Hello,

We sell home fitness equipment by mail order and want an elliptical cross trainer of our own. Our buyers are adults of up to 120 kg. The tall ones complain that compact trainers make them shuffle, so we want a stride of at least 400 mm. Expect half an hour at about 60 turns a minute, four evenings a week, for five years.

It will stand in a dry living room, often on an old floor that is up to 10 mm out of level, and sweat will drip on it. It must not drown the television. In use it may take up 1.55 m by 0.75 m of floor. One person should be able to wheel it through a 0.75 m doorway, so keep it under 70 kg.

At 60 turns a minute the effort should range from 50 W or less to at least 220 W, and the user must be able to change it without stopping. He should see his speed and his pulse without wearing anything. It has to run from the adapter we already stock (9 V DC, 1 A, plug 5.5 x 2.1 mm) and hold a 74 mm cycle bottle. We sell to ISO 20957 for home use, so please aim for 25 mm finger gaps between moving parts.

We plan 4,000 a year. The shop price is 699 euros, so it must leave the factory for about 280.

The maker is a tube-welding shop with a moulding partner. It has no machine that can take a whole welded frame for boring, and it won't pay for press dies for parts that run below 5,000 a year.

Please send us a proposal.

Regards,
Purchasing

**Design reasoning**

**What the foot does to the machine**

The brief says 120 kg. I size for 135 kg, or 1325 N on one pedal, with a factor of 1.5 against yield. The duty is 520 hours, or 1.9 million turns, so the welds matter as much as the yield point.

**Where to put the crank**

The first choice is a crank ahead of the user or behind him. With a front crank, the rear ends of the pedal tubes roll on rails. It would fit: 225 mm of crank, 824 mm of tube and another 225 mm of travel make 1274 mm. But loaded rollers on rails are noisy and collect dust. With the crank behind, the front end of each tube hangs from a swing arm, which I need anyway for the moving handle. I take the rear crank.

A throw of 225 mm gives a stride of just under 450 mm. The pedal sits 385 mm along an 824 mm tube, so it rises and falls about 450 x 439/824 = 240 mm. A 1000 mm tube, with the pedal still 439 mm from its front end, would flatten the oval to about 200 mm, but it would push the post 176 mm forward and the machine past 1.55 m.

The pedals' centres are 167 mm either side of the middle. At 154 mm the pedal tubes would pass the crank covers at 12 mm, where a finger needs 25. The rear feet stand at 218 mm and the front caps reach the floor out to about 200 mm, so a centred foot can't tip the trainer.

**Carrying the crank through dead centre**

A flywheel must carry the feet over the top and bottom. Its rim weighs about 6.7 kg of the wheel's 9 kg and has an inertia of 0.07 kg m². At ten times crank speed that stores about 140 J. On the crank itself the same energy needs a hundred times the inertia, a ring of some 175 kg at 200 mm radius. So I gear up, in one stage: a 450 mm disc drives a 44 mm pulley through a six-rib PJ belt, which is quieter than a chain. A ball-bearing idler on the belt's back is drawn up by a bought chain tug.

The disc is ABS, screwed to a welded cross of 40 x 20 x 3 tube and ribbed behind its rim. The same moulding serves the left side without a belt, which saves a mould.

At 260 W and 60 turns the belt pulls 260/6.28/0.225 = 184 N. A stamp with full weight could ask up to 1325 x 439/824 = 706 N, against spans set to 450 N each. That may slip.

**A brake that doesn't rub**

A felt pad wears, and an electromagnet needs current all the time. I use four ferrite magnets on a steel carrier beside the wheel, 2 mm from an aluminium band on its rim. Eddy currents do the braking. A small worm gear motor pulls the carrier away by cable, and the worm holds the setting without current. A spring pushes it back to a stop screw, which sets the gap.

**Crank and linkage**

One pedal puts 706 N on its pin, or 159 Nm on the axle. Taken as 17 mm round, the axle's hexagon sees 165 MPa in shear, about 285 MPa equivalent. With the factor that is 430 MPa, too much for S355, so the axle is quenched and tempered 42CrMo4. It runs in two 6004 bearings. The pedal tube's middle stands 125 mm outside the nearer one, which bends the 20 mm axle there by 88 Nm. With the twist that makes about 210 MPa, less than in the hexagon.

At the short crank's face the crank pin is bent by 706 N x 65 mm = 46 Nm, or 58 MPa on its 20 mm end. Its weld takes that at every turn, so it has to be proved in the load test.

The short crank is separate, with two M10 screws and two 8 mm spring pins. It reaches 246 mm from the axle, and the covers' opening has a radius of 228 mm, so the covers must go on first.

The pedal tube is 60 x 30 x 2. Its bending moment is 1325 x 385 x 439/824 = 272 Nm, which gives 86 MPa in the bare tube. An upright swivel in the rear knuckle takes up sideways misalignment.

The linkage turns on ten 6003 bearings and two 6805. Boring welded hubs is slow, and heat spoils a finished seat. So the bearings sit in moulded PBT-GF30 cups, bonded in after welding and coating. Two moulds cover 48,000 cups a year, which suits the price. The upper hub has a 6 mm wall between its cups, because 100 N at the grip puts about 60 Nm across it. The crank housing is likewise turned separately and bonded into a shell in the upright.

**Frame and post**

A foot 167 mm off centre rolls the frame by 221 Nm. In a base tube of 50 x 40 x 2 I estimate that 125 Nm of it would be twist, and the next step reverses it. That box is strong enough for one such step if its ends stay square, so a plate closes each end. But the weld under the shoe would last only about 1.2 million strides at 135 kg. So the wall is 3 mm, with 1.43 times the section against twist. The stiffer tube draws up to 145 Nm onto itself, yet the stress falls by a fifth and the life rises to about 2.2 million. In 3 mm of steel a tapping screw can't cut its thread, so M4 screws in tapped holes hold the covers and cable clips there. Six-millimetre plates on top lead the loads of upright and post into the side walls.

The post is 76 x 2 tube, leaning 10 degrees, over a socket with six M8 screws. It has to come off, because the closed collar at its foot can't pass the pivot axle above.

The moving handles stand 644 mm apart, which sets the width. Pulse contacts go on a fixed handlebar, where the leads don't flex.

**How the pieces are made**

Tubes are sawn, drilled and MIG-welded in jigs, then powder-coated against sweat. Arms, handles and handlebar are draw-bent. Foot plates, end plates, brake lugs and cheeks run at 8,000 or more and earn dies. Shoe, gusset and magnet carrier run at 4,000 and are laser-cut. The flywheel is sand-cast iron, turned on its working faces. Covers are PP or ABS with drafted walls of 2.5 to 3 mm, and the pedals are ribbed PP. Bearings, belt, magnets, motor, tug, display, console seals and screws are bought.

**Order of assembly**

The painted frame takes its crank unit, motor, sensor, harness, brake, idler and flywheel. The belt hangs on the pulley before the wheel goes in. Then come crosses, discs and belt tension, the post with its collar, the covers and the stabilizers. Short cranks, linkage, pedals and handles follow, and last the handlebar, bottle holder and console.

**Check against the brief**

The stronger front end of the base tube and the reshaped foot of the main cover asked for below are still missing from the model that follows. Both hold up its release.

- Stride, 400 mm or more: met, just under 450 mm. That is long for short users.
- Floor space, 1550 by 750 mm: met. It is 1380 mm long at rest, about 1385 with a handle fully forward, and 691 wide.
- Doorway and wheeling: the doorway is met, with 691 mm in 750 mm. Two front rollers touch down at 6 degrees of tilt; whether one person can tilt and wheel the weight is to be tried.
- Mass: about 63 kg by adding up the pieces; to be weighed.
- User of 120 kg: against yield, the tube and axle sums hold at 135 kg. With the factor, the pedal tube sees 86 x 1.5 = 129 of 235 MPa, and the axle 430 of about 750. Fatigue in the welds of pedal plate and crank pin has to be worked out before release; the whole machine is to be load-tested.
- Five years' use: missed if the user hauls on the fixed bar, otherwise to be tested, with little margin. I estimate 2.2 million strides at 135 kg for the weld under the shoe, and roughly 3 million at 120 kg. Someone who hauls on the fixed bar with 100 N at every step could crack the base tube at the front foot plate's nose after 0.6 to 1 million. A single pull of about 475 N would bring that spot to yield. More wall alone won't cure it: a 2 mm wall would last 0.4 million there, and 4 mm, with 1.63 times the section against bending, at best 0.4 x 1.63³ = 1.7 million. A deeper tube or a stay at the front has to be worked out, so that this spot outlasts 1.9 million turns with margin, such pulls included.
- Effort: I estimate 30 to 260 W at 60 turns; to be tested. So is belt slip at a hard start.
- Changing effort without stopping: met, by motor from the console.
- Speed display: met, from a reed switch that counts crank turns.
- Noise and pulse reading: to be tested.
- Sweat: to be tested. The frame is coated. Left open, the console's knob opening and buzzer slot would let sweat onto the board, so a foam ring is stuck round the opening under the knob, and a membrane behind the slot.
- Uneven floor: met as far as rocking goes. Ten turns of the rear feet give 12.5 mm on a full thread. The front caps don't adjust, so on a floor that slopes sideways the trainer leans with it. That stays open: the customer must say whether he can take the lean, or the front needs levelling feet too.
- Adapter, 1 A: met. 4 W at 9 V is 0.44 A, and I estimate 0.55 A with the motor stalled. The inlet takes its 5.5 x 2.1 mm plug.
- Bottle: to be tried. The holder is 75 mm inside at its floor, but the heads of its two screws push a 74 mm bottle about 3 mm toward the user, which leaves less than 1 mm at the ring on that side. If it jams, the heads must be sunk into the bosses behind them.
- Finger gaps of 25 mm: missed. The pedal tube passes the crank cover at 115 - 90 = 25 mm, and the pedal passes the main cover at 94 - 67 = 27 mm. The price is feet that stand 334 mm apart, which is wide. The crank cover sweeps over the main cover's rim at 68 - 63 = 5 mm, too little for a finger; a rim 5 mm lower would let one in. But low at the back the crank's end passes the foot of the main cover at less than 15 mm. That foot has to be reshaped until 25 mm are free, and the other gaps to the covers are to be checked through a full turn. The customer has to know this before he claims the standard, whose load and stability tests are also still to be run.
- Factory cost: not costed, so the 280 euros aren't shown; pieces, moulds and labour have to be priced before release. Stock tube, the shared disc, the bonded cups and dies only for the high counts serve it.

design.py (build123d, millimetres) builds the pieces and their assembly, and ends with product, the parts list, where each made piece names the folder of its shop programs. Its other words: bodies: what moves as one, the first standing still; joins: how the copies of a body hold; joints: a tree, each at 0 in the pose drawn; stops: copies that meet at the end of a range; loops: pins that close a linkage; couples: gears, screws, belts and cables; springs: their two ends; cables: drawn only; order: each copy with the way it comes from, and how far; show: about six seconds of the product at work; along: threaded on before the wire is fixed; in_place: wound, tied or threaded where it sits; limbs: a latch, tab or flap that bends as part of its piece; carries: the load of its use; yearly: how many are made in a year; spec: the ratings, loads, sizes and flows of such a product; tolerances: datums, sizes and fits that matter, by piece. Part 1 of 3:

FILE: design.py
"""Rear-drive elliptical cross trainer. x forward, y to the user's left, z up; the crank axle stands at x = 0."""
from collections import namedtuple
from functools import cache
from math import acos, asin, atan2, copysign, cos, degrees, hypot, radians, sin, tan

from build123d import *

X, Y, Z = Vector(1, 0, 0), Vector(0, 1, 0), Vector(0, 0, 1)
SIDES = RIGHT, LEFT = -1, 1
UP = (Align.CENTER, Align.CENTER, Align.MIN)
PITCH = {3: 0.5, 4: 0.7, 5: 0.8, 6: 1, 8: 1.25, 10: 1.5}
PILOT, SMALL_PILOT = 3.3, 2.3  # for tapping screws 4.2 and 2.9
WELD_FIT = 0.25  # of a tube in the hole that it is welded into

Bore = namedtuple("Bore", "at along d depth tapped sink", defaults=[False, 0])
Sawn = namedtuple("Sawn", "section start end bores mitres", defaults=[(), (0, 0)])
Bent = namedtuple("Bent", "points radius d wall bores", defaults=[()])
Flat = namedtuple("Flat", "points t holes", defaults=[()])  # points (x, y, corner radius); holes (x, y, d)
Bearing = namedtuple("Bearing", "bore outside width")
B6002, B6003, B6004, B6204, B6805 = Bearing(15, 32, 9), Bearing(17, 35, 10), Bearing(20, 42, 12), Bearing(20, 47, 14), Bearing(25, 37, 7)
SEAT_GRIP, SEAT_RELIEF = 0.02, 0.3  # outer rings are pressed in flush, clear of the seat's floor
SLIP = 0.01  # off the radius of a seat that an inner ring slides onto


def box_tube(w, h, wall, r):
    return dict(type="box", w=w, h=h, wall=wall, r=r)


def round_tube(d, wall):
    return dict(type="tube", d=d, wall=wall)


def polar(r, angle):
    return Vector(r * cos(radians(angle)), r * sin(radians(angle)))


def oblong(w, h, r, x=0, y=0):
    return [(x - w / 2, y - h / 2, r), (x + w / 2, y - h / 2, r), (x + w / 2, y + h / 2, r), (x - w / 2, y + h / 2, r)]


# ---- Linkage
CRANK_Z, THROW, CRANK_ANGLE = 317, 225, -97  # the right crank, from forward
PIVOT_X, PIVOT_Z, LEAN = 908, 935, 10  # arm pivot on the post's axis
TRACK = 145  # arms and pedal tubes from the middle: the tubes pass the crank covers at 25
ARM_KNEE, ARM_BACK, ARM_DROP = 360, 120, 728
REACH, FORK_RISE = 824, 42  # lower pivot from the crank pin, along and above the pedal tube
HUB_D, HUB_WALL, HUB_END = 45, 2.5, 175  # each hub runs on two ball bearings in moulded cups
CUP_FLANGE, CUP_GRIP, CUP_PLAY = 2, 0.02, 0.35  # a bonded cup can't spread, so its seat grips as lightly as one in steel
UPPER_WALL, CUP_ROOM = 6, 13  # the handle's moment crosses the upper hub's wall, which is heavy between the cups
UPPER_HUB_L, LOWER_HUB_L, KNUCKLE_L = 104, 55, 58
UPPER_FROM, KNUCKLE_FROM = HUB_END - UPPER_HUB_L, HUB_END - KNUCKLE_L
PIN_R, PIN_END, PIN_SHOULDER_R = B6003.bore / 2, HUB_END - 0.5, 11  # a pin ends short, so its washer clamps the inner ring
END_PLAY = 0.3
FORK_PLAY = 0.25  # at each end of a shaft that slides into a welded fork, until its bolt draws the fork shut

# ---- Frame, inside the covers
REAR_X, FRONT_X, BASE_Z, BASE_TOP = -230, 830, 37, 57
BASE_W, PLATE_T, PLATE_BOLT_Y = 50, 6, 65
PLATE_NOSE, SHOE_L, GUSSET_TOE = 180, 230, 662  # a foot plate's nose bears the gusset at the front, and meets the shoe at the rear
BASE_END, END_HALF = 46, BASE_W / 2 - 1  # the base tube ends short of each stabilizer; its end plate leaves a step for the weld
UPRIGHT_W, UPRIGHT_TOP, SHELL_D, HOUSING_D, HOUSING_BORE, HOUSING_END = 80, 500, 54, 47.7, 38, 26
STAY_RISE, STAY_ANGLE = 150, 32
MAIN_SCREWS_X, FRONT_SCREWS_X = (-109, 293, 392), (496, 697)
MOTOR_X, MOTOR_Z, MOTOR_EARS, DRUM_R = 100, 300, 40, 16
SENSOR_Z, SENSOR_R = 388, 85
CLIPS, CLIP_LOOP = [Vector(-UPRIGHT_W / 2, 11, z) for z in (345, 150)], (-14, 6)  # they keep the leads clear of the turning crosses
SIDE_CLIPS_X, TOP_CLIP_X = (-70, 230), 600  # for the harness along the base tube

# ---- Post: heights along its axis from the arm pivot
POST_D, POST_WALL, POST_FOOT, POST_TOP = 76, 2, -745, 85
SOCKET_D, SOCKET_WALL, SOCKET_TOP = 71, 3, -495  # the post stands over a socket, the stem in it on a spigot
SOCKET_FOOT = (BASE_TOP + PLATE_T - PIVOT_Z) / cos(radians(LEAN))
HARNESS_S, HARNESS_HOLE = -855, 25  # the harness and its plug enter the socket from the left
POST_SCREWS = [(way, s) for s in (-720, -518) for way in (-X, -Y, Y)]
STEM_SCREWS = [(way, 55) for way in (X, -Y, Y)]
COLUMN_R, COLUMN_TOP, COLUMN_SCREW, COLLAR_H = 56, -650, -688, 118
HOLDER_FOOT, HOLDER_H, HOLDER_OUT, HOLDER_SCREWS = -83, 115, 84, (20, 50)
BAR_S, STEM_TOP, CONSOLE_TILT, CONSOLE_SHIFT = 207, 265, 30, 57

# ---- Crank: z outward from the middle, x toward the pin
CROSS_IN, CROSS_OUT, CROSS_R, CROSS_W, CROSS_HUB_D, CROSS_HUB_END = 31, 51, 208, 40, 32, 55  # a steel cross behind each disc
HEX, HEX_FROM, HEX_RUNOUT, AXLE_END = 17, 36, 2, 54  # each cross bears on the axle's full diameter; a hexagon beyond it carries the torque
DISC_R, DISC_FACE, DISC_FLOOR, RECESS_R, PLUG_D = 225, 66, 54, 177, 36
DISC_BACK, DISC_LIP = 29, 4  # a lip keeps the belt on the rim
BAR_SCREWS, SIDE_SCREWS = (-178, -60, 60), (60, 165)
BLOCK_X, CRANK_IN, CRANK_OUT = 176, 68, 80
BLOCK_L, BLOCK_W, BLOCK_H, BLOCK_SCREWS, BLOCK_PINS = 56, 45, 40, (-18, 18), (-12, 12)  # a solid block closes the cross bar's end

# ---- Flywheel and brake
FLY_X, FLY_Z, FLY_R, FLY_HALF, PULLEY_R, PULLEY_END = 375, 190, 120, 22, 22, 47
BELT_Y, BELT_W, BELT_T, RIBS, RIB_PITCH, GROOVE_DEPTH = 39.5, 14, 2, 6, 2.34, 2  # belt section PJ
GROOVES = [BELT_Y + (k - (RIBS - 1) / 2) * RIB_PITCH for k in range(RIBS)]
BRACKET_Y, BRACKET_T, BRACKET_BEND = 48.5, 4, 4
IDLER_X, IDLER_Z, IDLER_LOWEST, TUG_Z = 315, 179, 144, 222  # a tug draws the idler up its slot until each span of the belt has 450 N
TUG_L = 80  # from eye to tip: the nut has a full thread on a belt that is 10 short or long, with its ribs standing on the disc's rim
AIR_GAP, MAGNET_T, MAGNET_ARC, MAGNET_ANGLES = 2, 10, 13, (135, 150, 195, 210)  # poles alternate
BAND_T, BAND_SEAM, BAND_SCREWS = 2, 1, (5, 120, 240, 355)  # an aluminium band on the rim carries the eddy currents: about 30 to 260 W at 60 crank turns a minute
RIM_R = FLY_R - BAND_T
CARRIER_R, CARRIER_T, CARRIER_W = FLY_R + AIR_GAP + MAGNET_T, 5, 30  # the carrier closes the magnets' flux, and holds the air gap against their pull
CARRIER_FROM, CARRIER_TO, CABLE_ANGLE, CABLE_D, SLOT_ANGLE, GUIDE_SLOT = 127, 241, 161, 5.5, 178.5, (18, 7.5)
BRAKE_PIVOT, BRAKE_SWING, DRUM_TURN = polar(CARRIER_R + CARRIER_T + 7, 235), 7, 60
LUG_Y, SPRING_SEAT_X, SPRING_POST_W = 17, 206, 6
SPRING_D, SPRING_WIRE, SPRING_FREE, SPRING_L = 18, 1.6, 40, FLY_X - CARRIER_R - CARRIER_T - SPRING_SEAT_X

# ---- Stabilizers
CAP_Y, CAP_L, CAP_W, CAP_H, FOOT_Y, CAP_SCREW = 130, 120, 87, 47, 218, (14, 68)
FOOT_TURNS = 20  # until a rear foot is out of its nut; the first ten level the trainer on a full thread
ROLLER_X, ROLLER_RISE, ROLLER_Z, ROLLER_D, ROLLER_W = 27, -2, 95, 64, 20  # it meets the floor at 6 degrees of tilt

# ---- Pedals and handles
SWIVEL_X, TUBE_W, TUBE_H, TAIL_SCREW = 52, 60, 30, -68
PEDAL_X, PEDAL_Y, PEDAL_L, PEDAL_W, PEDAL_H, DECK = 385, 22, 390, 146, 52, 19
PEDAL_SCREWS = [(x, y) for x in (-75, 75) for y in (-20, 20)]
ARM_D, HANDLE_BOLTS, COVER_SCREWS = 38, (42, 76), (59, -38)  # each handle is bolted into its arm under the covers
SLIT_W, SLIT_FOOT = 3, 34  # the bolts draw the slit socket shut on the handle
HANDLE_PATH = [(0, 0, 155), (-42, 165, 300), (-42, 165, 457), (-10, 177, 708)]
BAR_PATH = [(0, 106, 0), (-230, 138, 86), (-25, 122, 256)]
BAR_D, BAR_GRIP_D, PULSE_BACK, PULSE_LEAD, GRIP_STRETCH = 25, 36, 92, 8, 0.5

# ---- Mouldings
WALL, THIN, DRAFT = 3, 2.5, 2
LIP, LIP_PLAY = 3, 0.2  # the halves of a cover meet with a tongue in a rebate
DRUM = [(266, 0, 0), (257, 63, 3)]  # its rim lies 5 under the crank cover, out to the crank's end, so that no finger fits between
NOSE = [(-190, 18, 20), (433, 18, 20), (540, 195, 40), (535, 262, 80), (440, 355, 500), (250, 500, 700), (95, 563, 100), (-190, 420, 20)]
CHEEK = [(150, 22, 18), (428, 22, 18), (532, 195, 36), (527, 257, 60), (472, 310, 40), (365, 308, 300), (150, 228, 18)]
GILLS, CHEEK_H, NOSE_H, FRONT_H = [(392, 494, 184), (337, 472, 143), (310, 446, 99)], 67, 52, 42
JOINT_SCREWS, JACK, JACK_FLOOR = [(198, 495), (500, 262), (-201, 150)], (-218, 108), 20  # inlet for a 9 V plug 5.5 x 2.1 on the left
RING_R, TAB_T = 242, 4  # the top screw of the ring also clamps both main covers to a tab on the upright
# Screws that join the halves from the left: x, y, where the right half's boss ends, and what lies between
MAIN_SEAM = [(0, CRANK_Z + RING_R, 20 + TAB_T, TAB_T), *((polar(RING_R, a).X, CRANK_Z + polar(RING_R, a).Y, 24, 0) for a in (135, 180))]
FRONT_SEAM, LOWER_SEAM = [(575, 197, 18, 0), (690, 222, 18, 0)], [(37, -16, 24, 0)]
WINDOW = [(535, 95, 12), (612, 88, 20), (716, 196, 9), (578, 175, 20)]

# ---- Console: x across, y up the face
CONSOLE = [(-98, -116, 24), (0, -128, 400), (98, -116, 24), (96, 0, 900), (82, 116, 24), (0, 128, 400), (-82, 116, 24), (-96, 0, 900)]
SHELL_H, BOARD_Z, BOARD_T, BOARD = 20, 8, 1.6, oblong(136, 188, 4, y=-16)  # board and bosses inside the shells
SHELL_SCREWS = [(s * x, y) for s in SIDES for x, y in ((80, -98), (66, 98))]
BOARD_SCREWS = [(s * 52, y) for s in SIDES for y in (-105, -36, 72)]
MOUNT_SCREWS = [(s * 50, y - CONSOLE_SHIFT) for s in SIDES for y in (-10, 40)]  # a screwdriver passes above the handlebar
DISPLAY_Y, LEDGE_Y, KNOB_Y, KEYPAD_X, KEYPAD_Y, KEYS_Y = 35, -18, -76, 50, -71, (-13, 13)
KNOB_BORE = Bore((0, 0, 0.5), Z, 5.9, 9.1)  # for the encoder's knurled shaft of 6
LENS = Flat(oblong(124, 56, 3), 1)
MEMBRANE, KNOB_SEAL = Flat(oblong(24, 7, 3), 0.5), (10.2, 19, 4)  # they keep sweat out of the buzzer's slot and the knob's opening


# ======== Features that several pieces share
def outline(points, inset=0):
    """A face through corners (x, y, radius), listed anticlockwise, drawn in by inset."""
    corners, arcs = [Vector(x, y) for x, y, _ in points], []
    for k, (_, _, radius) in enumerate(points):
        u, v = (corners[k] - corners[k - 1]).normalized(), (corners[(k + 1) % len(points)] - corners[k]).normalized()
        turn = atan2(u.cross(v).Z, u.dot(v))
        corner = corners[k] + Z.cross(u + v) * inset / (1 + u.dot(v))
        leg = (max(radius - inset * copysign(1, turn), 0.3) if radius else 0) * tan(abs(turn) / 2)
        arcs.append((corner - u * leg, u, corner + v * leg))
    edges = []
    for (start, way, end), following in zip(arcs, arcs[1:] + arcs[:1]):
        if start != end:
            edges.append(Edge.make_tangent_arc(start, way, end))
        edges.append(Edge.make_line(end, following[0]))
    return Face(Wire(edges))


def pad(points, height, inset=0, edge=0, draft=DRAFT, base=0):
    """A drafted boss from z = base up to height with a rounded top edge; inset gives the room inside a wall."""
    top = height - inset
    with BuildPart() as part:
        loft([Pos(0, 0, z) * outline(points, inset + (z - base) * tan(radians(draft))) for z in (base, top)], ruled=True)
        if edge > inset:
            fillet(part.faces().sort_by(Axis.Z)[-1].edges(), edge - inset)
    return part.part


def pit(points, floor, top, inset=0, draft=DRAFT):
    """A recess that widens from its floor upward."""
    slope = tan(radians(draft))
    with BuildPart() as part:
        loft([Pos(0, 0, z) * outline(points, -inset / cos(radians(draft)) - (z - floor) * slope) for z in (floor - inset, top)], ruled=True)
    return part.part


def well(x, y, floor, inset=0, r=5.2, top=112):
    """The round recess that a screw head sits in."""
    return Solid.make_cone(r + inset, r + inset + (top - floor) / 50, top - floor + inset, Plane((x, y, floor - inset)))


def boss(x, y, d, tip, root):
    """A post that hangs from z = root down to its tip, d across there."""
    return Solid.make_cone(d / 2, d / 2 + (root - tip) / 80, root - tip, Plane((x, y, tip)))


def drafted_pilot(x, y, mouth, depth):
    """A deep cored hole for a tapping screw 4.2."""
    return Solid.make_cone(PILOT / 2 + 0.1, PILOT / 2 + 0.1 - depth / 100, depth, Plane((x, y, mouth)))


def rod(d, at, along, length):
    return Solid.make_cylinder(d / 2, length, Plane(at, z_dir=along))


def prism(points, plane, length, inset=0):
    return Solid.extrude(plane * outline(points, inset), plane.z_dir * length)


def turned(points):
    """A section (r, z) or (r, z, corner radius), revolved about z."""
    with BuildPart() as part:
        with BuildSketch(Plane.XZ):
            add(outline([(*p, 0)[:3] for p in points]))
        revolve(axis=Axis.Z)
    return part.part


def dome(profile, inset=0, shut=False):
    """A solid of revolution from its profile (r, z, corner radius), rim first. Unless shut, the inset leaves the rim open."""
    (r0, z0, _), (r1, z1, _) = profile[:2]
    half = profile if shut else [(r0 - 10 * (r1 - r0) / (z1 - z0), z0 - 10, 0), *profile[1:]]
    with BuildPart() as part:
        with BuildSketch(Plane.XZ):
            add(outline(half + [(-r, z, f) for r, z, f in reversed(half)], inset))
            with Locations((0, z0)):
                Rectangle(400, 400, align=Align.MIN, mode=Mode.INTERSECT)
        revolve(axis=Axis.Z)
    return part.part


def drill(bores):
    """Cuts holes in the piece being built. The tap drill runs three pitches past its thread."""
    for b in bores:
        with Locations(Plane(b.at, z_dir=b.along)):
            Cylinder(b.d / 2, b.depth, align=UP, mode=Mode.SUBTRACT)
            if b.tapped:
                Cylinder((b.d - PITCH[b.d]) / 2, b.depth + 3 * PITCH[b.d], align=UP, mode=Mode.SUBTRACT)
            if b.sink:
                Cone(b.sink / 2, 0, b.sink / 2, align=UP, mode=Mode.SUBTRACT)


def radial(way, z, r, d, tapped=False, depth=8):
    """A hole through the wall of a tube that lies along z."""
    return Bore(way * r + Z * z, -way, d, depth, tapped)


def nut_holes(places):
    """Countersunk holes in the socket or spigot, for flush rivet nuts M8."""
    return [radial(way, s, SOCKET_D / 2, 11)._replace(sink=12.5) for way, s in places]


def hub_tube(start, end):
    """A plain tube between the flanges of two bearing cups."""
    return Sawn(round_tube(HUB_D, HUB_WALL), start + CUP_FLANGE, end - CUP_FLANGE)


def cup_seat(bearing):
    r = (bearing.outside - CUP_GRIP) / 2
    return [(r + 0.2, 0), (r, -0.6), (r, -bearing.width - SEAT_RELIEF)]


def bearing_cup(bearing, seat):
    """A flanged cup that is bonded into a hub, its mouth at z = 0. The hole in its floor centres a spacer."""
    r, flange, floor, hole = (HUB_D - CUP_PLAY) / 2 - HUB_WALL, HUB_D / 2 - 0.75, seat[-1][1], bearing.bore / 2 + 3
    return turned([(hole, floor - 2.2), (r - 0.12, floor - 2.2), (r, -CUP_FLANGE), (flange, -CUP_FLANGE), (flange, 0), *seat, (bearing.outside / 2 - 1.6, floor), (hole, floor - 0.6)])


def half_shell(body, plain, wall, face, side, openings, screws):
    """Half of a cover, z out from its seam; plain is its body without screw wells, and face its height at the screws.
    The right half has the tongue and the bosses; the left has the rebate, and wells that reach across to those bosses."""
    def seam(inset):
        return plain(inset).faces().filter_by(Plane.XY).sort_by(Axis.Z)[0]

    with BuildPart() as part:
        add(body(0))
        if side == RIGHT:
            add(body(wall), mode=Mode.SUBTRACT)
            extrude((seam((wall + LIP_PLAY) / 2) - seam(wall)).faces(), LIP, dir=-Z)
            add([boss(x, y, 8.5, end, face) & plain((wall + LIP_PLAY) / 2) for x, y, end, _ in screws])
            add([drafted_pilot(x, y, end, face - wall - end) for x, y, end, _ in screws], mode=Mode.SUBTRACT)
        else:
            sleeves = seam_wells(screws, wall, wall)
            add([sleeve.split(Plane.XY, Keep.BOTTOM) for sleeve in sleeves])
            add([body(wall) - sleeves, Solid.extrude(seam((wall - LIP_PLAY) / 2), Z * (LIP + LIP_PLAY)) - sleeves, *seam_wells(screws, wall, 0)], mode=Mode.SUBTRACT)
            drill([Bore((x, y, 0), -Z, 4.5, end) for x, y, end, _ in screws])
        add(openings, mode=Mode.SUBTRACT)
    return part.part


def seam_wells(screws, wall, inset):
    return [well(x, y, between + wall - end, inset, 4.6) for x, y, end, between in screws]


def sawn(tube):
    s = tube.section
    with BuildPart() as part:
        with BuildSketch(Plane.XY.offset(tube.start - 50)):
            if s["type"] == "box":
                RectangleRounded(s["w"], s["h"], s["r"])
                RectangleRounded(s["w"] - 2 * s["wall"], s["h"] - 2 * s["wall"], s["r"] - s["wall"], mode=Mode.SUBTRACT)
            elif s["type"] == "rect":
                Rectangle(s["w"], s["h"])
            else:
                Circle(s["d"] / 2)
                if "wall" in s:
                    Circle(s["d"] / 2 - s["wall"], mode=Mode.SUBTRACT)
        extrude(amount=tube.end - tube.start + 100)
        for z, mitre, keep in zip((tube.start, tube.end), tube.mitres, (Keep.TOP, Keep.BOTTOM)):
            split(bisect_by=Plane((0, 0, z), z_dir=(-tan(radians(mitre)), 0, 1)), keep=keep)
        drill(tube.bores)
    return part.part


def bent(tube):
    with BuildPart() as part:
        with BuildLine() as path:
            FilletPolyline(*tube.points, radius=tube.radius)
        with BuildSketch(Plane(tube.points[0], z_dir=tube.points[1] - tube.points[0])):
            Circle(tube.d / 2)
            Circle(tube.d / 2 - tube.wall, mode=Mode.SUBTRACT)
        sweep(path=path.line)
        drill(tube.bores)
    return part.part


def flat(plate, bores=()):
    with BuildPart() as part:
        with BuildSketch():
            add(outline(plate.points))
            for x, y, d in plate.holes:
                with Locations((x, y)):
                    Circle(d / 2, mode=Mode.SUBTRACT)
        extrude(amount=plate.t)
        drill(bores)
    return part.part


def face_holes(spots, d, z=112):
    return [Bore((x, y, z), -Z, d, z + 1) for x, y in spots]


# ======== Frame
BASE_TUBE = Sawn(box_tube(BASE_W, 40, 3, 5), REAR_X + BASE_END, FRONT_X - BASE_END,
                 [radial(X * s, x, BASE_W / 2, 4, True, 4) for s in SIDES for x in MAIN_SCREWS_X + FRONT_SCREWS_X]
                 + [radial(X, x, BASE_W / 2, 4, True, 4) for x in SIDE_CLIPS_X] + [radial(Y, TOP_CLIP_X, 20, 4, True, 4)])
PLATE_EDGE = [(-22, 85, 8), (22, 85, 8), (76, 46, 20), (130, END_HALF, 40), (PLATE_NOSE, END_HALF, 4)]
FOOT_PLATE = Flat([*((x, -y, r) for x, y, r in PLATE_EDGE), *reversed(PLATE_EDGE)],
                  PLATE_T, [(0, s * PLATE_BOLT_Y, 12.5) for s in SIDES])  # for the collars of weld nuts DIN 929 M10
# It keeps the base tube's end square under the twist of each step, and its ears back the foot plate out to the bolts
END_EAR = [(END_HALF, -19, 3), (END_HALF, -8, 6), (PLATE_BOLT_Y, 15, 3), (PLATE_BOLT_Y, BASE_TOP - BASE_Z, 1.5)]
END_PLATE = Flat([*END_EAR, *((-y, z, r) for y, z, r in reversed(END_EAR))], 3)
SHOE = Flat(oblong(SHOE_L, 2 * END_HALF, 4, REAR_X + PLATE_NOSE + SHOE_L / 2), PLATE_T)  # leads the load of upright and stay into the side walls of the base tube
UPRIGHT = Sawn(box_tube(UPRIGHT_W, 40, 2, 4), BASE_TOP + SHOE.t, UPRIGHT_TOP,
               [radial(Y, CRANK_Z, 20, SHELL_D + WELD_FIT, depth=40), radial(-X, SENSOR_Z + 15, UPRIGHT_W / 2, PILOT)]
               + [radial(X, MOTOR_Z + s * MOTOR_EARS, UPRIGHT_W / 2, PILOT) for s in SIDES] + [Bore(at, X, PILOT, 8) for at in CLIPS])
COVER_TAB = Sawn(dict(type="rect", w=30, h=TAB_T), UPRIGHT_TOP - 35, CRANK_Z + RING_R + 9, [radial(Y, CRANK_Z + RING_R, TAB_T / 2, 6, depth=TAB_T)])
STAY = Sawn(box_tube(30, 40, 3, 5), 0, STAY_RISE / cos(radians(STAY_ANGLE)), [radial(Y, 80, 20, 4)], (-STAY_ANGLE, 90 - STAY_ANGLE))

SPRING_POST = Sawn(dict(type="rect", w=SPRING_POST_W, h=30), BASE_TOP, FLY_Z + 20, [radial(X, FLY_Z, SPRING_POST_W / 2, 6, True, SPRING_POST_W)])
SOCKET = Sawn(round_tube(SOCKET_D, SOCKET_WALL), SOCKET_FOOT, SOCKET_TOP,
              nut_holes(POST_SCREWS) + [radial(Y * s, COLUMN_SCREW, SOCKET_D / 2, 8) for s in SIDES] + [radial(Y, HARNESS_S, SOCKET_D / 2, HARNESS_HOLE)], (LEAN, 0))
LUG_H = FLY_Z + BRAKE_PIVOT.Y - BASE_TOP
BRAKE_LUG = Flat([(-22, -LUG_H, 2), (22, -LUG_H, 2), (10, 12, 10), (-10, 12, 10)], 3, [(0, 0, 8.4)])
AXLE_H, TUG_H = FLY_Z - BASE_TOP, TUG_Z - BASE_TOP  # the belt draws the axle against the end of its slot
BRACKET_TOE, BRACKET_HALF, SLOT_R, IDLER_BACK = 4, 45, 4.2, IDLER_X - FLY_X
BRACKET_FRONT = [(-BRACKET_HALF, 0, 0), (BRACKET_HALF, 0, 0), (BRACKET_HALF, 14, 0), (25, AXLE_H - SLOT_R, 2), (-4, AXLE_H - SLOT_R, 4), (-4, AXLE_H + SLOT_R, 4), (25, AXLE_H + SLOT_R, 2)]
IDLER_SLOT = [(IDLER_BACK + s * SLOT_R, z, r) for s, z, r in ((1, TUG_H, 1), (1, IDLER_LOWEST - BASE_TOP - 4, 4), (-1, IDLER_LOWEST - BASE_TOP - 4, 4), (-1, TUG_H, 1))]
BRACKET_HEEL = [(-157, 14, 0), (-157, 0, 0), (-110, 0, 0), (-110, 43, 15), (-BRACKET_HALF, 43, 15)]  # a second foot behind the brake's pivot takes the belt's pull

BRACKET = {LEFT: [*BRACKET_FRONT, (25, AXLE_H + 22, 6), (-30, AXLE_H + 22, 6), (-BRACKET_HALF, 14, 0)],
           RIGHT: [*BRACKET_FRONT, (25, TUG_H, 6), *IDLER_SLOT, (IDLER_BACK - 22, TUG_H, 6), *BRACKET_HEEL]}


def socket_back(z):
    return PIVOT_X - (PIVOT_Z - z) * tan(radians(LEAN)) - SOCKET_D / 2 / cos(radians(LEAN))


PLATE_TOP = BASE_TOP + PLATE_T
GUSSET = Flat([(GUSSET_TOE, PLATE_TOP, 0), (socket_back(PLATE_TOP), PLATE_TOP, 0), (socket_back(150), 150, 0), (socket_back(150) - 10, 150, 0), (GUSSET_TOE, PLATE_TOP + 8, 0)], 4)
SEAT_FLOOR = HOUSING_END - B6004.width
CRANK_SHELL = Sawn(round_tube(SHELL_D, 3), 2 - HOUSING_END, HOUSING_END - 2)
# The turned housing is bonded into the welded shell, so that no heat reaches its bearing seats
HOUSING_OUTSIDE = [(HOUSING_D / 2 - 0.5, -HOUSING_END), (HOUSING_D / 2, 1 - HOUSING_END), (HOUSING_D / 2, CRANK_SHELL.end), (25, CRANK_SHELL.end), (25, HOUSING_END)]
HOUSING_SEAT = [(B6004.outside / 2 + 0.4, HOUSING_END), ((B6004.outside - SEAT_GRIP) / 2, HOUSING_END - 0.8), ((B6004.outside - SEAT_GRIP) / 2, SEAT_FLOOR - SEAT_RELIEF),
                (HOUSING_BORE / 2, SEAT_FLOOR - SEAT_RELIEF)]


def make_base_tube(): return sawn(BASE_TUBE)
def make_end_plate(): return flat(END_PLATE)
def make_foot_plate(): return flat(FOOT_PLATE)
def make_shoe(): return flat(SHOE)
def make_upright(): return sawn(UPRIGHT)
def make_stay(): return sawn(STAY)
def make_spring_post(): return sawn(SPRING_POST)
def make_post_socket(): return sawn(SOCKET)
def make_gusset(): return flat(GUSSET)
def make_brake_lug(): return flat(BRAKE_LUG)
def make_cover_tab(): return sawn(COVER_TAB)
def make_crank_shell(): return sawn(CRANK_SHELL)
def make_crank_housing(): return turned([*HOUSING_OUTSIDE, *HOUSING_SEAT, *((r, -z) for r, z in reversed(HOUSING_SEAT))])


def make_flywheel_bracket(side):
    """An angle with its foot on the base tube, open to the front for the flywheel's axle. The right one also carries the idler."""
    outer, top = BRACKET_Y + BRACKET_T, TUG_H + 1
    with BuildPart() as part:
        add(prism([(BRACKET_TOE, 0, 0), (outer, 0, BRACKET_BEND + BRACKET_T), (outer, top, 0), (BRACKET_Y, top, 0),
                   (BRACKET_Y, BRACKET_T, BRACKET_BEND), (BRACKET_TOE, BRACKET_T, 0)], Plane.YZ.offset(-200), 300))
        with BuildSketch(Plane.XZ):
            add(outline(BRACKET[side]))
        extrude(amount=-outer, mode=Mode.INTERSECT)
    return part.part if side == LEFT else part.part.mirror(Plane.XZ)


# ======== Stabilizers
OVAL, HEAVY_OVAL = (box_tube(80, 40, wall, 19.5) for wall in (2, 3))  # the rear feet stand on the tube's wall
CRUSH_SLEEVE = Sawn(round_tube(16, 2.5), -20, 20)  # takes the bolt's pull
STABILIZER_BOLTS = [radial(-Y, s * PLATE_BOLT_Y, 20, CRUSH_SLEEVE.section["d"] + WELD_FIT, depth=40) for s in SIDES]
REAR_STABILIZER = Sawn(HEAVY_OVAL, -234, 234, STABILIZER_BOLTS + [radial(-Y, s * FOOT_Y, 20, 11) for s in SIDES])
FRONT_STABILIZER = Sawn(OVAL, -210, 210, STABILIZER_BOLTS + [Bore((CAP_SCREW[0], -20, s * (CAP_Y + CAP_SCREW[1])), Y, PILOT, 8) for s in SIDES])
CAP = oblong(CAP_W, CAP_H, 23)  # over flat oval tube 80 x 40
LEVELLER_HOLE = Bore((0, -30, FOOT_Y - CAP_Y), Y, 16, 15)


def make_rear_stabilizer(): return sawn(REAR_STABILIZER)
def make_front_stabilizer(): return sawn(FRONT_STABILIZER)
def make_crush_sleeve(): return sawn(CRUSH_SLEEVE)


def leveller_body(inset):
    return pad(CAP, CAP_L, inset, edge=14, draft=0.52)


def make_leveller_cap():
    with BuildPart() as part:
        add(leveller_body(0))
        add(leveller_body(THIN), mode=Mode.SUBTRACT)
        drill([LEVELLER_HOLE])
    return part.part


def roller_window():
    half = ROLLER_W / 2 + 0.5
    return prism([(-12, ROLLER_Z - half, 0), (120, ROLLER_Z - half - 1.5, 0), (120, ROLLER_Z + half + 1.5, 0), (-12, ROLLER_Z + half, 0)], Plane.XZ.offset(-35), 70)


def wheel_cap_rooms():
    """The sleeve for the tube, the hollow behind the roller and the hollow of the foot."""
    with BuildPart() as part:
        add(pad(CAP, ROLLER_Z + ROLLER_W / 2 + THIN, THIN, draft=0.52))
        add(prism([(-14.5, ROLLER_Z - 14, 0), (50, ROLLER_Z - 14, 0), (50, CAP_L, 0), (-15, CAP_L, 0)], Plane.XZ.offset(-35), 70), mode=Mode.SUBTRACT)
        add(pad(oblong(31, 11, 3, -12, -29), 70, draft=0.52))
    return part.part


def wheel_cap_pocket():
    """The end beyond the roller is cored from below"""
    with BuildPart() as part:
        add(prism([(-39.7, -80, 0), (39.7, -80, 0), (38.7, 18.5, 18), (-38.7, 18.5, 18)], Plane.XY, CAP_L))
        add(prism([(-80, ROLLER_Z + 13, 0), (20, ROLLER_Z + 14.2, 0), (20, CAP_L - 4.2, 0), (-80, CAP_L - 3, 0)], Plane.YZ.offset(-50), 100), mode=Mode.INTERSECT)
    return part.part


def wheel_cap_moulding():
    with BuildPart() as part:
        add(pad(CAP, CAP_L, edge=9, draft=0.52))
        add(pad(oblong(36, 22, 5.5, -12, 11 - BASE_Z), 73, edge=2.5, draft=0.52))  # the foot
        add([wheel_cap_rooms(), roller_window(), wheel_cap_pocket()], mode=Mode.SUBTRACT)
    return part.part


def wheel_cap_bores(side):
    """For the screw and the roller's pin."""
    return [Bore((CAP_SCREW[0], -CAP_H / 2, -side * CAP_SCREW[1]), Y, 4.5, 8), Bore((ROLLER_X, ROLLER_RISE, -side * CAP_L), Z * side, 7.9, 42)]


def make_wheel_cap(side):
    with BuildPart() as part:
        add(wheel_cap_moulding() if side == RIGHT else wheel_cap_moulding().mirror(Plane.XY))
        drill(wheel_cap_bores(side))
    return part.part


def make_roller():
    r, w = ROLLER_D / 2, ROLLER_W / 2
    half = [(r, 0, 0), (r - 0.3, w, 1.5), (r - 3, w, 0), (r - 3.3, 1.5, 1), (7.3, 1.5, 1), (7, w, 0), (4.25, w, 0), (4.15, 0, 0)]
    return turned(half + [(x, -z, f) for x, z, f in half[-2:0:-1]])


# ======== Crank
AXLE_TAPS = [Bore((0, 0, s * AXLE_END), Z * -s, 8, 21, True) for s in SIDES]
CROSS_H, BLOCK_FROM = CROSS_OUT - CROSS_IN, BLOCK_X - BLOCK_L / 2
CROSS_TUBE = box_tube(CROSS_W, CROSS_H, 3, 5)
CROSS_BAR = Sawn(CROSS_TUBE, -CROSS_R, BLOCK_FROM, [radial(Y, 0, 10, CROSS_HUB_D, depth=20)] + [radial(Y, x, 10, 5, True, 4) for x in BAR_SCREWS])
CROSS_ARM = Sawn(CROSS_TUBE, CROSS_W / 2, 185, [radial(Y, x, 10, 5, True, 4) for x in SIDE_SCREWS])
CRANK_BLOCK = Sawn(dict(type="rect", w=BLOCK_W, h=BLOCK_H), -BLOCK_L / 2, BLOCK_L / 2,
                   [radial(Y, x, BLOCK_H / 2, 10, True, 21) for x in BLOCK_SCREWS] + [Bore((y, BLOCK_H / 2, 0), -Y, 8, 12) for y in BLOCK_PINS])
SHORT_CRANK = Flat([(143, -20, 8), (THROW + 21, -20, 19), (THROW + 21, 20, 19), (143, 20, 8)], CRANK_OUT - CRANK_IN)
SHORT_CRANK_BORES = [Bore((x, y, SHORT_CRANK.t), -Z, d, SHORT_CRANK.t, d == 5)  # pin, cover screw, crank screws and spring pins
                     for x, y, d in [(THROW, 0, 20), (BLOCK_X, 0, 5), *((BLOCK_X + x, 0, 11) for x in BLOCK_SCREWS), *((BLOCK_X, y, 8) for y in BLOCK_PINS)]]
CRANK_PIN = [(9.45, CRANK_IN + 1), (9.95, CRANK_IN + 1.5), (9.95, CRANK_OUT), (PIN_SHOULDER_R, CRANK_OUT), (PIN_SHOULDER_R, KNUCKLE_FROM),
             (PIN_R - SLIP, KNUCKLE_FROM), (PIN_R - SLIP, PIN_END - 1), (PIN_R - 1, PIN_END)]
PIN_TAPS = [Bore((0, 0, s * PIN_END), Z * -s, 8, 20, True) for s in SIDES]
CROSS_HUB = [(13.5, HOUSING_END), (13.5, HOUSING_END + 1), (CROSS_HUB_D / 2 - 0.05, HOUSING_END + 3), (CROSS_HUB_D / 2 - 0.05, CROSS_HUB_END - 0.5), (CROSS_HUB_D / 2 - 0.55, CROSS_HUB_END)]
AXLE_D, HEX_GRIP = B6004.bore + 0.01, 0.02
HUB_SEAT = Bore((0, 0, HOUSING_END), Z, AXLE_D - HEX_GRIP, HEX_FROM + HEX_RUNOUT - HOUSING_END, sink=22)
CRANK_AXLE = [(8, AXLE_END), (9.7, AXLE_END - 2.5), (9.7, HEX_FROM + 1.5), (AXLE_D / 2, HEX_FROM), (AXLE_D / 2, SEAT_FLOOR), (12.5, SEAT_FLOOR)]


def make_cross_bar(): return sawn(CROSS_BAR)
def make_cross_arm(): return sawn(CROSS_ARM)
def make_crank_block(): return sawn(CRANK_BLOCK)
def make_short_crank(): return flat(SHORT_CRANK, SHORT_CRANK_BORES)


def make_crank_axle():
    """A collar between the bearings, and a tapered lead at each end."""
    across = (HEX + HEX_GRIP) / 2
    flat_cut = prism([(across, HEX_FROM, HEX_RUNOUT), (15, HEX_FROM, 0), (15, AXLE_END, 0), (across, AXLE_END, 0)], Plane.XZ.offset(-10), 20)
    with BuildPart() as part:
        add(turned([(0, 0), (CRANK_AXLE[-1][0], 0), *reversed(CRANK_AXLE), (0, AXLE_END)]))
        with PolarLocations(0, 6, 30):
            add(flat_cut, mode=Mode.SUBTRACT)
        mirror(about=Plane.XY)
        drill(AXLE_TAPS)
    return part.part


def make_cross_hub():
    with BuildPart() as part:
        add(turned([(0, HOUSING_END), *CROSS_HUB, (0, CROSS_HUB_END)]))
        drill([HUB_SEAT])
        with Locations((0, 0, HOUSING_END + HUB_SEAT.depth)):
            Cone(HUB_SEAT.d / 2, 0, 0.3 * HUB_SEAT.d, align=UP, mode=Mode.SUBTRACT)  # leads the hexagon in
        with BuildSketch():
            RegularPolygon(HEX / 2, 6, major_radius=False)
        extrude(amount=CROSS_HUB_END, mode=Mode.SUBTRACT)
    return part.part


def make_crank_pin():
    with BuildPart() as part:
        add(turned([(0, CRANK_PIN[0][1]), *CRANK_PIN, (0, PIN_END)]))
        drill(PIN_TAPS[1:])
    return part.part


@cache
def disc_body(inset):
    """The disc's rim is the large pulley. Two D-shaped recesses leave a bar across it."""
    slope = 0.41 * inset
    with BuildPart() as recess:
        add(Solid.make_cone(RECESS_R + 0.6 * inset, RECESS_R + 8 + inset, 16 + inset, Plane((0, 0, DISC_FLOOR - inset))))
        add(prism([(-48 + slope, DISC_FLOOR - 4 - inset, 0), (48 - slope, DISC_FLOOR - 4 - inset, 0), (26 - slope, DISC_FACE + 6 - inset, 0), (0, 90, 0),
                   (-26 + slope, DISC_FACE + 6 - inset, 0)], Plane.YZ.offset(-200), 400), mode=Mode.SUBTRACT)
    with BuildPart() as part:
        add(dome([(DISC_R + 0.15, DISC_BACK, 0), (DISC_R - 0.15, DISC_FACE - 6, 4), (DISC_R - 6, DISC_FACE, 4)], inset))
        add([recess.part, *[well(x, 0, DISC_FLOOR, inset, 6.2) for x in BAR_SCREWS]], mode=Mode.SUBTRACT)
    return part.part


def make_disc():
    """Long and short ribs between the arms of the cross back the rim over the belt's whole width"""
    with BuildPart() as ribs:
        starts = {angle: 190 if angle % 30 or angle % 90 == 0 else 60 for angle in range(15, 360, 15) if angle != 180}
        add([Rot(0, 0, angle) * pit(oblong(DISC_R - start, 1.4, 0, (DISC_R + start) / 2), CROSS_IN, DISC_FACE, draft=0.6) for angle, start in starts.items()])
        add(disc_body(WALL / 2), mode=Mode.INTERSECT)
    with BuildPart() as part:
        add([disc_body(0), Pos(0, 0, DISC_BACK) * ring(2 * DISC_R - 2, 2 * (DISC_R + DISC_LIP), CROSS_IN - DISC_BACK)])
        add(disc_body(WALL), mode=Mode.SUBTRACT)
        add(ribs.part)
        add(prism(oblong(BLOCK_L + 2, BLOCK_W + 2, 1, BLOCK_X), Plane.XY.offset(DISC_FLOOR), 20), mode=Mode.SUBTRACT)
        drill(face_holes([(0, 0)], PLUG_D) + face_holes([(x, 0) for x in BAR_SCREWS] + [(0, s * y) for s in SIDES for y in SIDE_SCREWS], 5.5))
    return part.part


def make_disc_plug():
    r = PLUG_D / 2
    return turned([(0, 0), (r - 1.8, 0), (r - 1.7, -5), (r - 0.3, -5), (r + 0.4, -3.5), (r + 0.4, -WALL), (r - 0.05, -WALL), (r - 0.05, 0), (21, 0), (20.8, 1), (16, 2.5), (0, 2.5)])


def crank_cover_body(inset):
    with BuildPart() as part:
        add(pad(oblong(122, 60, 29, 196), CRANK_OUT + 10, inset, edge=6, base=CRANK_IN))
        add(well(BLOCK_X, 0, CRANK_OUT + THIN, inset, 5.5), mode=Mode.SUBTRACT)
    return part.part


def make_crank_cover():
    with BuildPart() as part:
        add(crank_cover_body(0))
        add(crank_cover_body(THIN), mode=Mode.SUBTRACT)
        drill(face_holes([(BLOCK_X, 0)], 5.5) + face_holes([(THROW, 0)], 2 * PIN_SHOULDER_R + 2))
    return part.part


# ======== Flywheel and brake
FLY_SEAT, FLY_BORE, FLY_HUB_R, FLY_RIM_R, FLY_WEB = ((B6002.outside - SEAT_GRIP) / 2, B6002.width), 13, 24, 85, 5
PULLEY_FROM, GROOVE_FLOOR, GROOVE_FLANK = BELT_Y - 9.5, 0.5, 20
FLY_AXLE_END = BRACKET_Y + 13.5
FLY_SHOULDER = BRACKET_Y - FORK_PLAY
FLY_AXLE = [(3.2, -FLY_AXLE_END), (4, 0.8 - FLY_AXLE_END), (4, -FLY_SHOULDER), (7, -FLY_SHOULDER), (7.5, 0.5 - FLY_SHOULDER), (7.5, FLY_SEAT[1] - FLY_HALF), (9.5, FLY_SEAT[1] - FLY_HALF),
            (9.5, PULLEY_END - FLY_SEAT[1]), (7.5, PULLEY_END - FLY_SEAT[1]), (7.5, FLY_SHOULDER - 0.5), (7, FLY_SHOULDER), (4, FLY_SHOULDER), (4, FLY_AXLE_END - 0.8), (3.2, FLY_AXLE_END)]
IDLER_FROM, IDLER_R = BELT_Y - B6204.width / 2, B6204.bore / 2 - SLIP
IDLER_STUD = [(IDLER_R - 0.5, BRACKET_Y - END_PLAY), (IDLER_R, BRACKET_Y - END_PLAY - 0.5), (IDLER_R, IDLER_FROM), (13, IDLER_FROM), (13, IDLER_FROM - 4)]
IDLER_TAP = Bore((0, 0, IDLER_STUD[0][1]), -Z, 8, IDLER_STUD[0][1] - IDLER_STUD[-1][1], True)
TUG_AXIS = BRACKET_Y + 2.5
RIM_TAPS = [Bore(polar(RIM_R, a), polar(-1, a), 3, 8, True) for a in BAND_SCREWS]
BAND_HOLES = [Bore(polar(FLY_R, a), polar(-1, a), 3.4, BAND_T + 1, sink=6.8) for a in BAND_SCREWS]
BRAKE_SLEEVE = Sawn(round_tube(14, 2.8), END_PLAY - LUG_Y, LUG_Y - END_PLAY)


def fly_web(side):
    """The cast hollow between hub and rim."""
    return [(FLY_HUB_R, side * FLY_HALF, 0), (FLY_HUB_R + 1, side * FLY_WEB, 5), (FLY_RIM_R - 1, side * FLY_WEB, 5), (FLY_RIM_R + 1, side * FLY_HALF, 0)]


def make_flywheel():
    (seat, deep), flank = FLY_SEAT, GROOVE_FLOOR / 2 + GROOVE_DEPTH * tan(radians(GROOVE_FLANK))
    grooves = [p for z in GROOVES for p in ((PULLEY_R, z - flank), (PULLEY_R - GROOVE_DEPTH, z - GROOVE_FLOOR / 2), (PULLEY_R - GROOVE_DEPTH, z + GROOVE_FLOOR / 2), (PULLEY_R, z + flank))]
    with BuildPart() as part:
        add(turned([(seat, -FLY_HALF), *fly_web(-1), (RIM_R, -FLY_HALF), (RIM_R, FLY_HALF), *reversed(fly_web(1)), (FLY_HUB_R - 0.3, PULLEY_FROM), (PULLEY_R, PULLEY_FROM), *grooves,
                    (PULLEY_R, PULLEY_END), (seat, PULLEY_END), (seat, PULLEY_END - deep), (FLY_BORE, PULLEY_END - deep), (FLY_BORE, deep - FLY_HALF), (seat, deep - FLY_HALF)]))
        drill(RIM_TAPS)
    return part.part


def make_flywheel_axle(): return turned([(0, -FLY_AXLE_END), *FLY_AXLE, (0, FLY_AXLE_END)])
def make_idler_stud(): return turned([(IDLER_TAP.d / 2, IDLER_STUD[-1][1]), *reversed(IDLER_STUD), (IDLER_TAP.d / 2, IDLER_STUD[0][1])])
def make_brake_sleeve(): return sawn(BRAKE_SLEEVE)
def make_brake_spring(): return ring(SPRING_D - 2 * SPRING_WIRE, SPRING_D, SPRING_L)

def arc_strip(r, t, width, start, angle):
    with BuildPart() as part:
        with BuildSketch(Plane.XZ.rotated((0, 0, start))):
            with Locations((r + t / 2, 0)):
                Rectangle(t, width)
        revolve(axis=Axis.Z, revolution_arc=angle)
    return part.part


def make_brake_band():
    with BuildPart() as part:
        add(arc_strip(RIM_R, BAND_T, 2 * FLY_HALF, BAND_SEAM, 360 - 2 * BAND_SEAM))
        drill(BAND_HOLES)
    return part.part

def make_magnet_carrier():
    with BuildPart() as part:
        add(arc_strip(CARRIER_R, CARRIER_T, CARRIER_W, CARRIER_FROM, CARRIER_TO - CARRIER_FROM))
        with BuildSketch(Plane(polar(CARRIER_R - 2, SLOT_ANGLE), x_dir=polar(1, SLOT_ANGLE - 90), z_dir=polar(1, SLOT_ANGLE))):
            SlotOverall(*GUIDE_SLOT)
        extrude(amount=8, mode=Mode.SUBTRACT)
        drill([Bore(polar(CARRIER_R - 1, CABLE_ANGLE), polar(1, CABLE_ANGLE), CABLE_D, CARRIER_T + 2)])
    return part.part


# ======== Post, handlebar and bottle holder
PIVOT_D, PIVOT_SEAT = 28, UPPER_FROM - 0.5
POST = Sawn(round_tube(POST_D, POST_WALL), POST_FOOT, POST_TOP,
            [radial(way, s, POST_D / 2, 9) for way, s in POST_SCREWS + STEM_SCREWS] + [radial(Y, 0, POST_D / 2, PIVOT_D + WELD_FIT, depth=POST_D)]
            + [radial(Y * s, COLUMN_SCREW, POST_D / 2, PILOT) for s in SIDES] + [radial(-X, HOLDER_FOOT + z, POST_D / 2, PILOT) for z in HOLDER_SCREWS])
PIVOT_AXLE = [(PIVOT_D / 2, PIVOT_SEAT), (B6805.bore / 2 - SLIP, PIVOT_SEAT), (B6805.bore / 2 - SLIP, PIVOT_SEAT + 9), (12.25, PIVOT_SEAT + 10), (12.25, HUB_END - 16),
              (PIN_SHOULDER_R, HUB_END - 14), (PIN_SHOULDER_R, HUB_END - B6003.width), (PIN_R - SLIP, HUB_END - B6003.width), *CRANK_PIN[-2:]]
STEM = Sawn(round_tube(POST_D, 2.3), POST_TOP, STEM_TOP, [radial(Y, BAR_S, POST_D / 2, BAR_D + WELD_FIT, depth=POST_D)], (0, LEAN + CONSOLE_TILT))
SPIGOT = Sawn(round_tube(SOCKET_D, SOCKET_WALL), 28, POST_TOP + 35, nut_holes(STEM_SCREWS))
CONSOLE_PLATE = Flat(oblong(120, 118, 10, y=-CONSOLE_SHIFT), 3, [(0, -CONSOLE_SHIFT, 30)] + [(x, y, 4.5) for x, y in MOUNT_SCREWS])
SPACER_END = UPPER_FROM - 0.7
HOLDER_R = 40.5
HOLDER = [(HOLDER_R, 0, 0), (HOLDER_R + 3.3, HOLDER_H, 0)]  # outside of the cage, for a cycle bottle of 74


def sided(path, side):
    return [Vector(x, side * y, z) for x, y, z in path]


def tip(path, side):
    """The free end of a bent tube: z out along the tube, x square to it and upward."""
    before, end = sided(path, side)[-2:]
    way = (end - before).normalized()
    return Plane(end, x_dir=Z - way * way.Z, z_dir=way).location


def pulse_hole(side, r, d, back=0):
    at = Plane(tip(BAR_PATH, side))
    return Bore(at.from_local_coords((r, 0, -PULSE_BACK - back)), -at.x_dir, d, 9)


def fixed_bar(side):
    return Bent(sided([(0, 8, 0), *BAR_PATH], side), 60, BAR_D, 2, [pulse_hole(side, BAR_D / 2, SMALL_PILOT), pulse_hole(side, BAR_D / 2, 5, PULSE_LEAD)])


def bar_grip(side):
    return Bent(sided([(0, 44, 0), *BAR_PATH], side), 60, BAR_GRIP_D, (BAR_GRIP_D - BAR_D) / 2 + GRIP_STRETCH, [pulse_hole(side, BAR_GRIP_D / 2, 16, PULSE_LEAD / 2)])


def make_post(): return sawn(POST)
def make_stem(): return sawn(STEM)
def make_spigot(): return sawn(SPIGOT)
def make_console_plate(): return flat(CONSOLE_PLATE)
def make_fixed_bar(side): return bent(fixed_bar(side))
def make_bar_grip(side): return bent(bar_grip(side))  # a straight foam sleeve that takes the bar's bends as it is slid on


def make_pivot_axle():
    with BuildPart() as part:
        add(turned([(0, 0), (PIVOT_D / 2, 0), *PIVOT_AXLE, (0, PIN_END)]))
        mirror(about=Plane.XY)
        drill(PIN_TAPS)
    return part.part


def collar_body(inset):
    return dome([(COLUMN_R, 0, 0), (46.5, COLLAR_H, 3)], inset)


def make_collar():
    with BuildPart() as part:
        add(collar_body(0))
        add(collar_body(THIN), mode=Mode.SUBTRACT)
        drill([Bore((0, 0, 0), Z, POST_D + 6, COLLAR_H)])
    return part.part


def make_collar_gasket():
    r = POST_D / 2
    return turned([(r - 0.8, -5), (r + 2.6, -5), (r + 3.3, -3), (r + 3.3, 0), (r + 6.5, 0), (r + 6.5, 3, 2), (r - 0.8, 3)])


def make_post_spacer():
    """A saddle on the post that covers the axle up to the arm's hub."""
    r = PIVOT_D / 2
    with BuildPart() as part:
        add(turned([(r + 0.2, SPACER_END), (r + 0.35, 46), (r + 2.4, 46), (r + 2.6, SPACER_END - THIN), (27.8, SPACER_END - THIN), (28.2, 18), (30.4, 18), (30.8, SPACER_END)]))
        add(rod(POST_D, (-50, 0, 0), X, 100), mode=Mode.SUBTRACT)
    return part.part


def holder_room():
    return Solid.make_cone(HOLDER[0][0] - WALL, HOLDER[1][0] - WALL, HOLDER_H - WALL, Plane((0, 0, WALL)))


def make_bottle_holder():
    with BuildPart() as part:
        add(dome(HOLDER))
        for z in HOLDER_SCREWS:
            add(Solid.make_cone(6.4, 6, HOLDER_OUT - POST_D / 2 - HOLDER_R + WALL, Plane((HOLDER_R - WALL, 0, z), z_dir=X)))
        cut_away = prism([(-50, -1, 0), (HOLDER_R - 7, -1, 0), (HOLDER_R - 12, 58, 40), (-50, 108, 0)], Plane.XZ.offset(-50), 100)
        shelf = prism(oblong(80, 42, 20, 31), Plane.XY.offset(-2), WALL + 2) & rod(2 * (HOLDER_R - WALL), (0, 0, -2), Z, 9)
        add([cut_away - shelf, holder_room()], mode=Mode.SUBTRACT)
        drill([Bore((30, 0, z), X, 4.5, 20) for z in HOLDER_SCREWS])
    return part.part


# ======== Arms and handles
COPE = 13.5
ARM_FOOT = Vector(-ARM_BACK, 0, -ARM_DROP)
ARM_RUN = (ARM_FOOT + Z * ARM_KNEE).normalized()
ARM = Bent([-Z * COPE, -Z * ARM_KNEE, ARM_FOOT - ARM_RUN * COPE], 300, ARM_D, 2,
           [Bore(end - Y * 22, Y, HUB_D, 44) for end in (Vector(), ARM_FOOT)] + [radial(X * s, COVER_SCREWS[1], ARM_D / 2, PILOT) for s in SIDES])
HANDLE_SOCKET = Sawn(round_tube(ARM_D, 2.8), COPE, 94, [Bore(-Y * 22, Y, HUB_D, 44)] + [radial(X, z, ARM_D / 2, 8.5, depth=ARM_D) for z in HANDLE_BOLTS]
                     + [radial(X * s, COVER_SCREWS[0], ARM_D / 2, 6) for s in SIDES])
UPPER_HUB = Sawn(round_tube(HUB_D, UPPER_WALL), UPPER_FROM + CUP_FLANGE, HUB_END - CUP_FLANGE,
                 [Bore((0, 0, z), way, HUB_D - 2 * HUB_WALL, CUP_ROOM) for z, way in ((UPPER_FROM, Z), (HUB_END, -Z))])
LOWER_HUB = hub_tube(-LOWER_HUB_L / 2, LOWER_HUB_L / 2)
LOWER_SEAT, LOWER_END = LOWER_HUB_L / 2 - B6003.width, TUBE_W / 2 - FORK_PLAY
LOWER_SHAFT = [(PIN_R - 1, -LOWER_END), (PIN_R, 1 - LOWER_END), (PIN_R, -LOWER_SEAT), (PIN_SHOULDER_R, -LOWER_SEAT),
               (PIN_SHOULDER_R, LOWER_SEAT), (PIN_R, LOWER_SEAT), (PIN_R, LOWER_END - 1), (PIN_R - 1, LOWER_END)]
LOWER_BORE, HANDLE_D = 8.5, 32


def handle(side):
    return Bent(sided([(0, 0, 26), *HANDLE_PATH], side), 100, HANDLE_D, 2,
                [radial(X, z, HANDLE_D / 2, 8.5, depth=HANDLE_D) for z in HANDLE_BOLTS] + [radial(X * s, COVER_SCREWS[0], HANDLE_D / 2, PILOT) for s in SIDES])


def handle_grip(side):
    return Bent(sided([(0, 0, HANDLE_SOCKET.end + 2), *HANDLE_PATH], side), 100, ARM_D, (ARM_D - HANDLE_D) / 2 + GRIP_STRETCH)


def make_arm_tube(): return bent(ARM)
def make_upper_hub(): return sawn(UPPER_HUB)
def make_lower_hub(): return sawn(LOWER_HUB)
def make_link_cup(): return bearing_cup(B6003, cup_seat(B6003))
def make_pivot_cup(): return bearing_cup(B6805, cup_seat(B6805))
def make_lower_shaft(): return turned([(LOWER_BORE / 2, -LOWER_END), *LOWER_SHAFT, (LOWER_BORE / 2, LOWER_END)])
def make_handle(side): return bent(handle(side))
def make_handle_grip(side): return bent(handle_grip(side))  # a straight foam sleeve that takes the handle's bends as it is slid on


def make_handle_socket():
    with BuildPart() as part:
        add(sawn(HANDLE_SOCKET))
        with BuildSketch(Plane.XZ), Locations((0, HANDLE_SOCKET.end)):
            SlotOverall(2 * (HANDLE_SOCKET.end - SLIT_FOOT), SLIT_W, rotation=90)
        extrude(amount=-ARM_D, mode=Mode.SUBTRACT)
    return part.part


def make_handle_cap():
    """A soft plug that is squeezed into the handle, with a skirt over the grip."""
    r = HANDLE_D / 2 - 2
    return turned([(0, 2.5), (11.5, 0.8), (11.8, -12), (r - 0.6, -12), (r + 0.4, -11), (r + 0.55, 0), (20.5, 0), (22, -18), (24.5, -18), (23.5, 2.8, 3), (11, 3.6), (0, 5)])
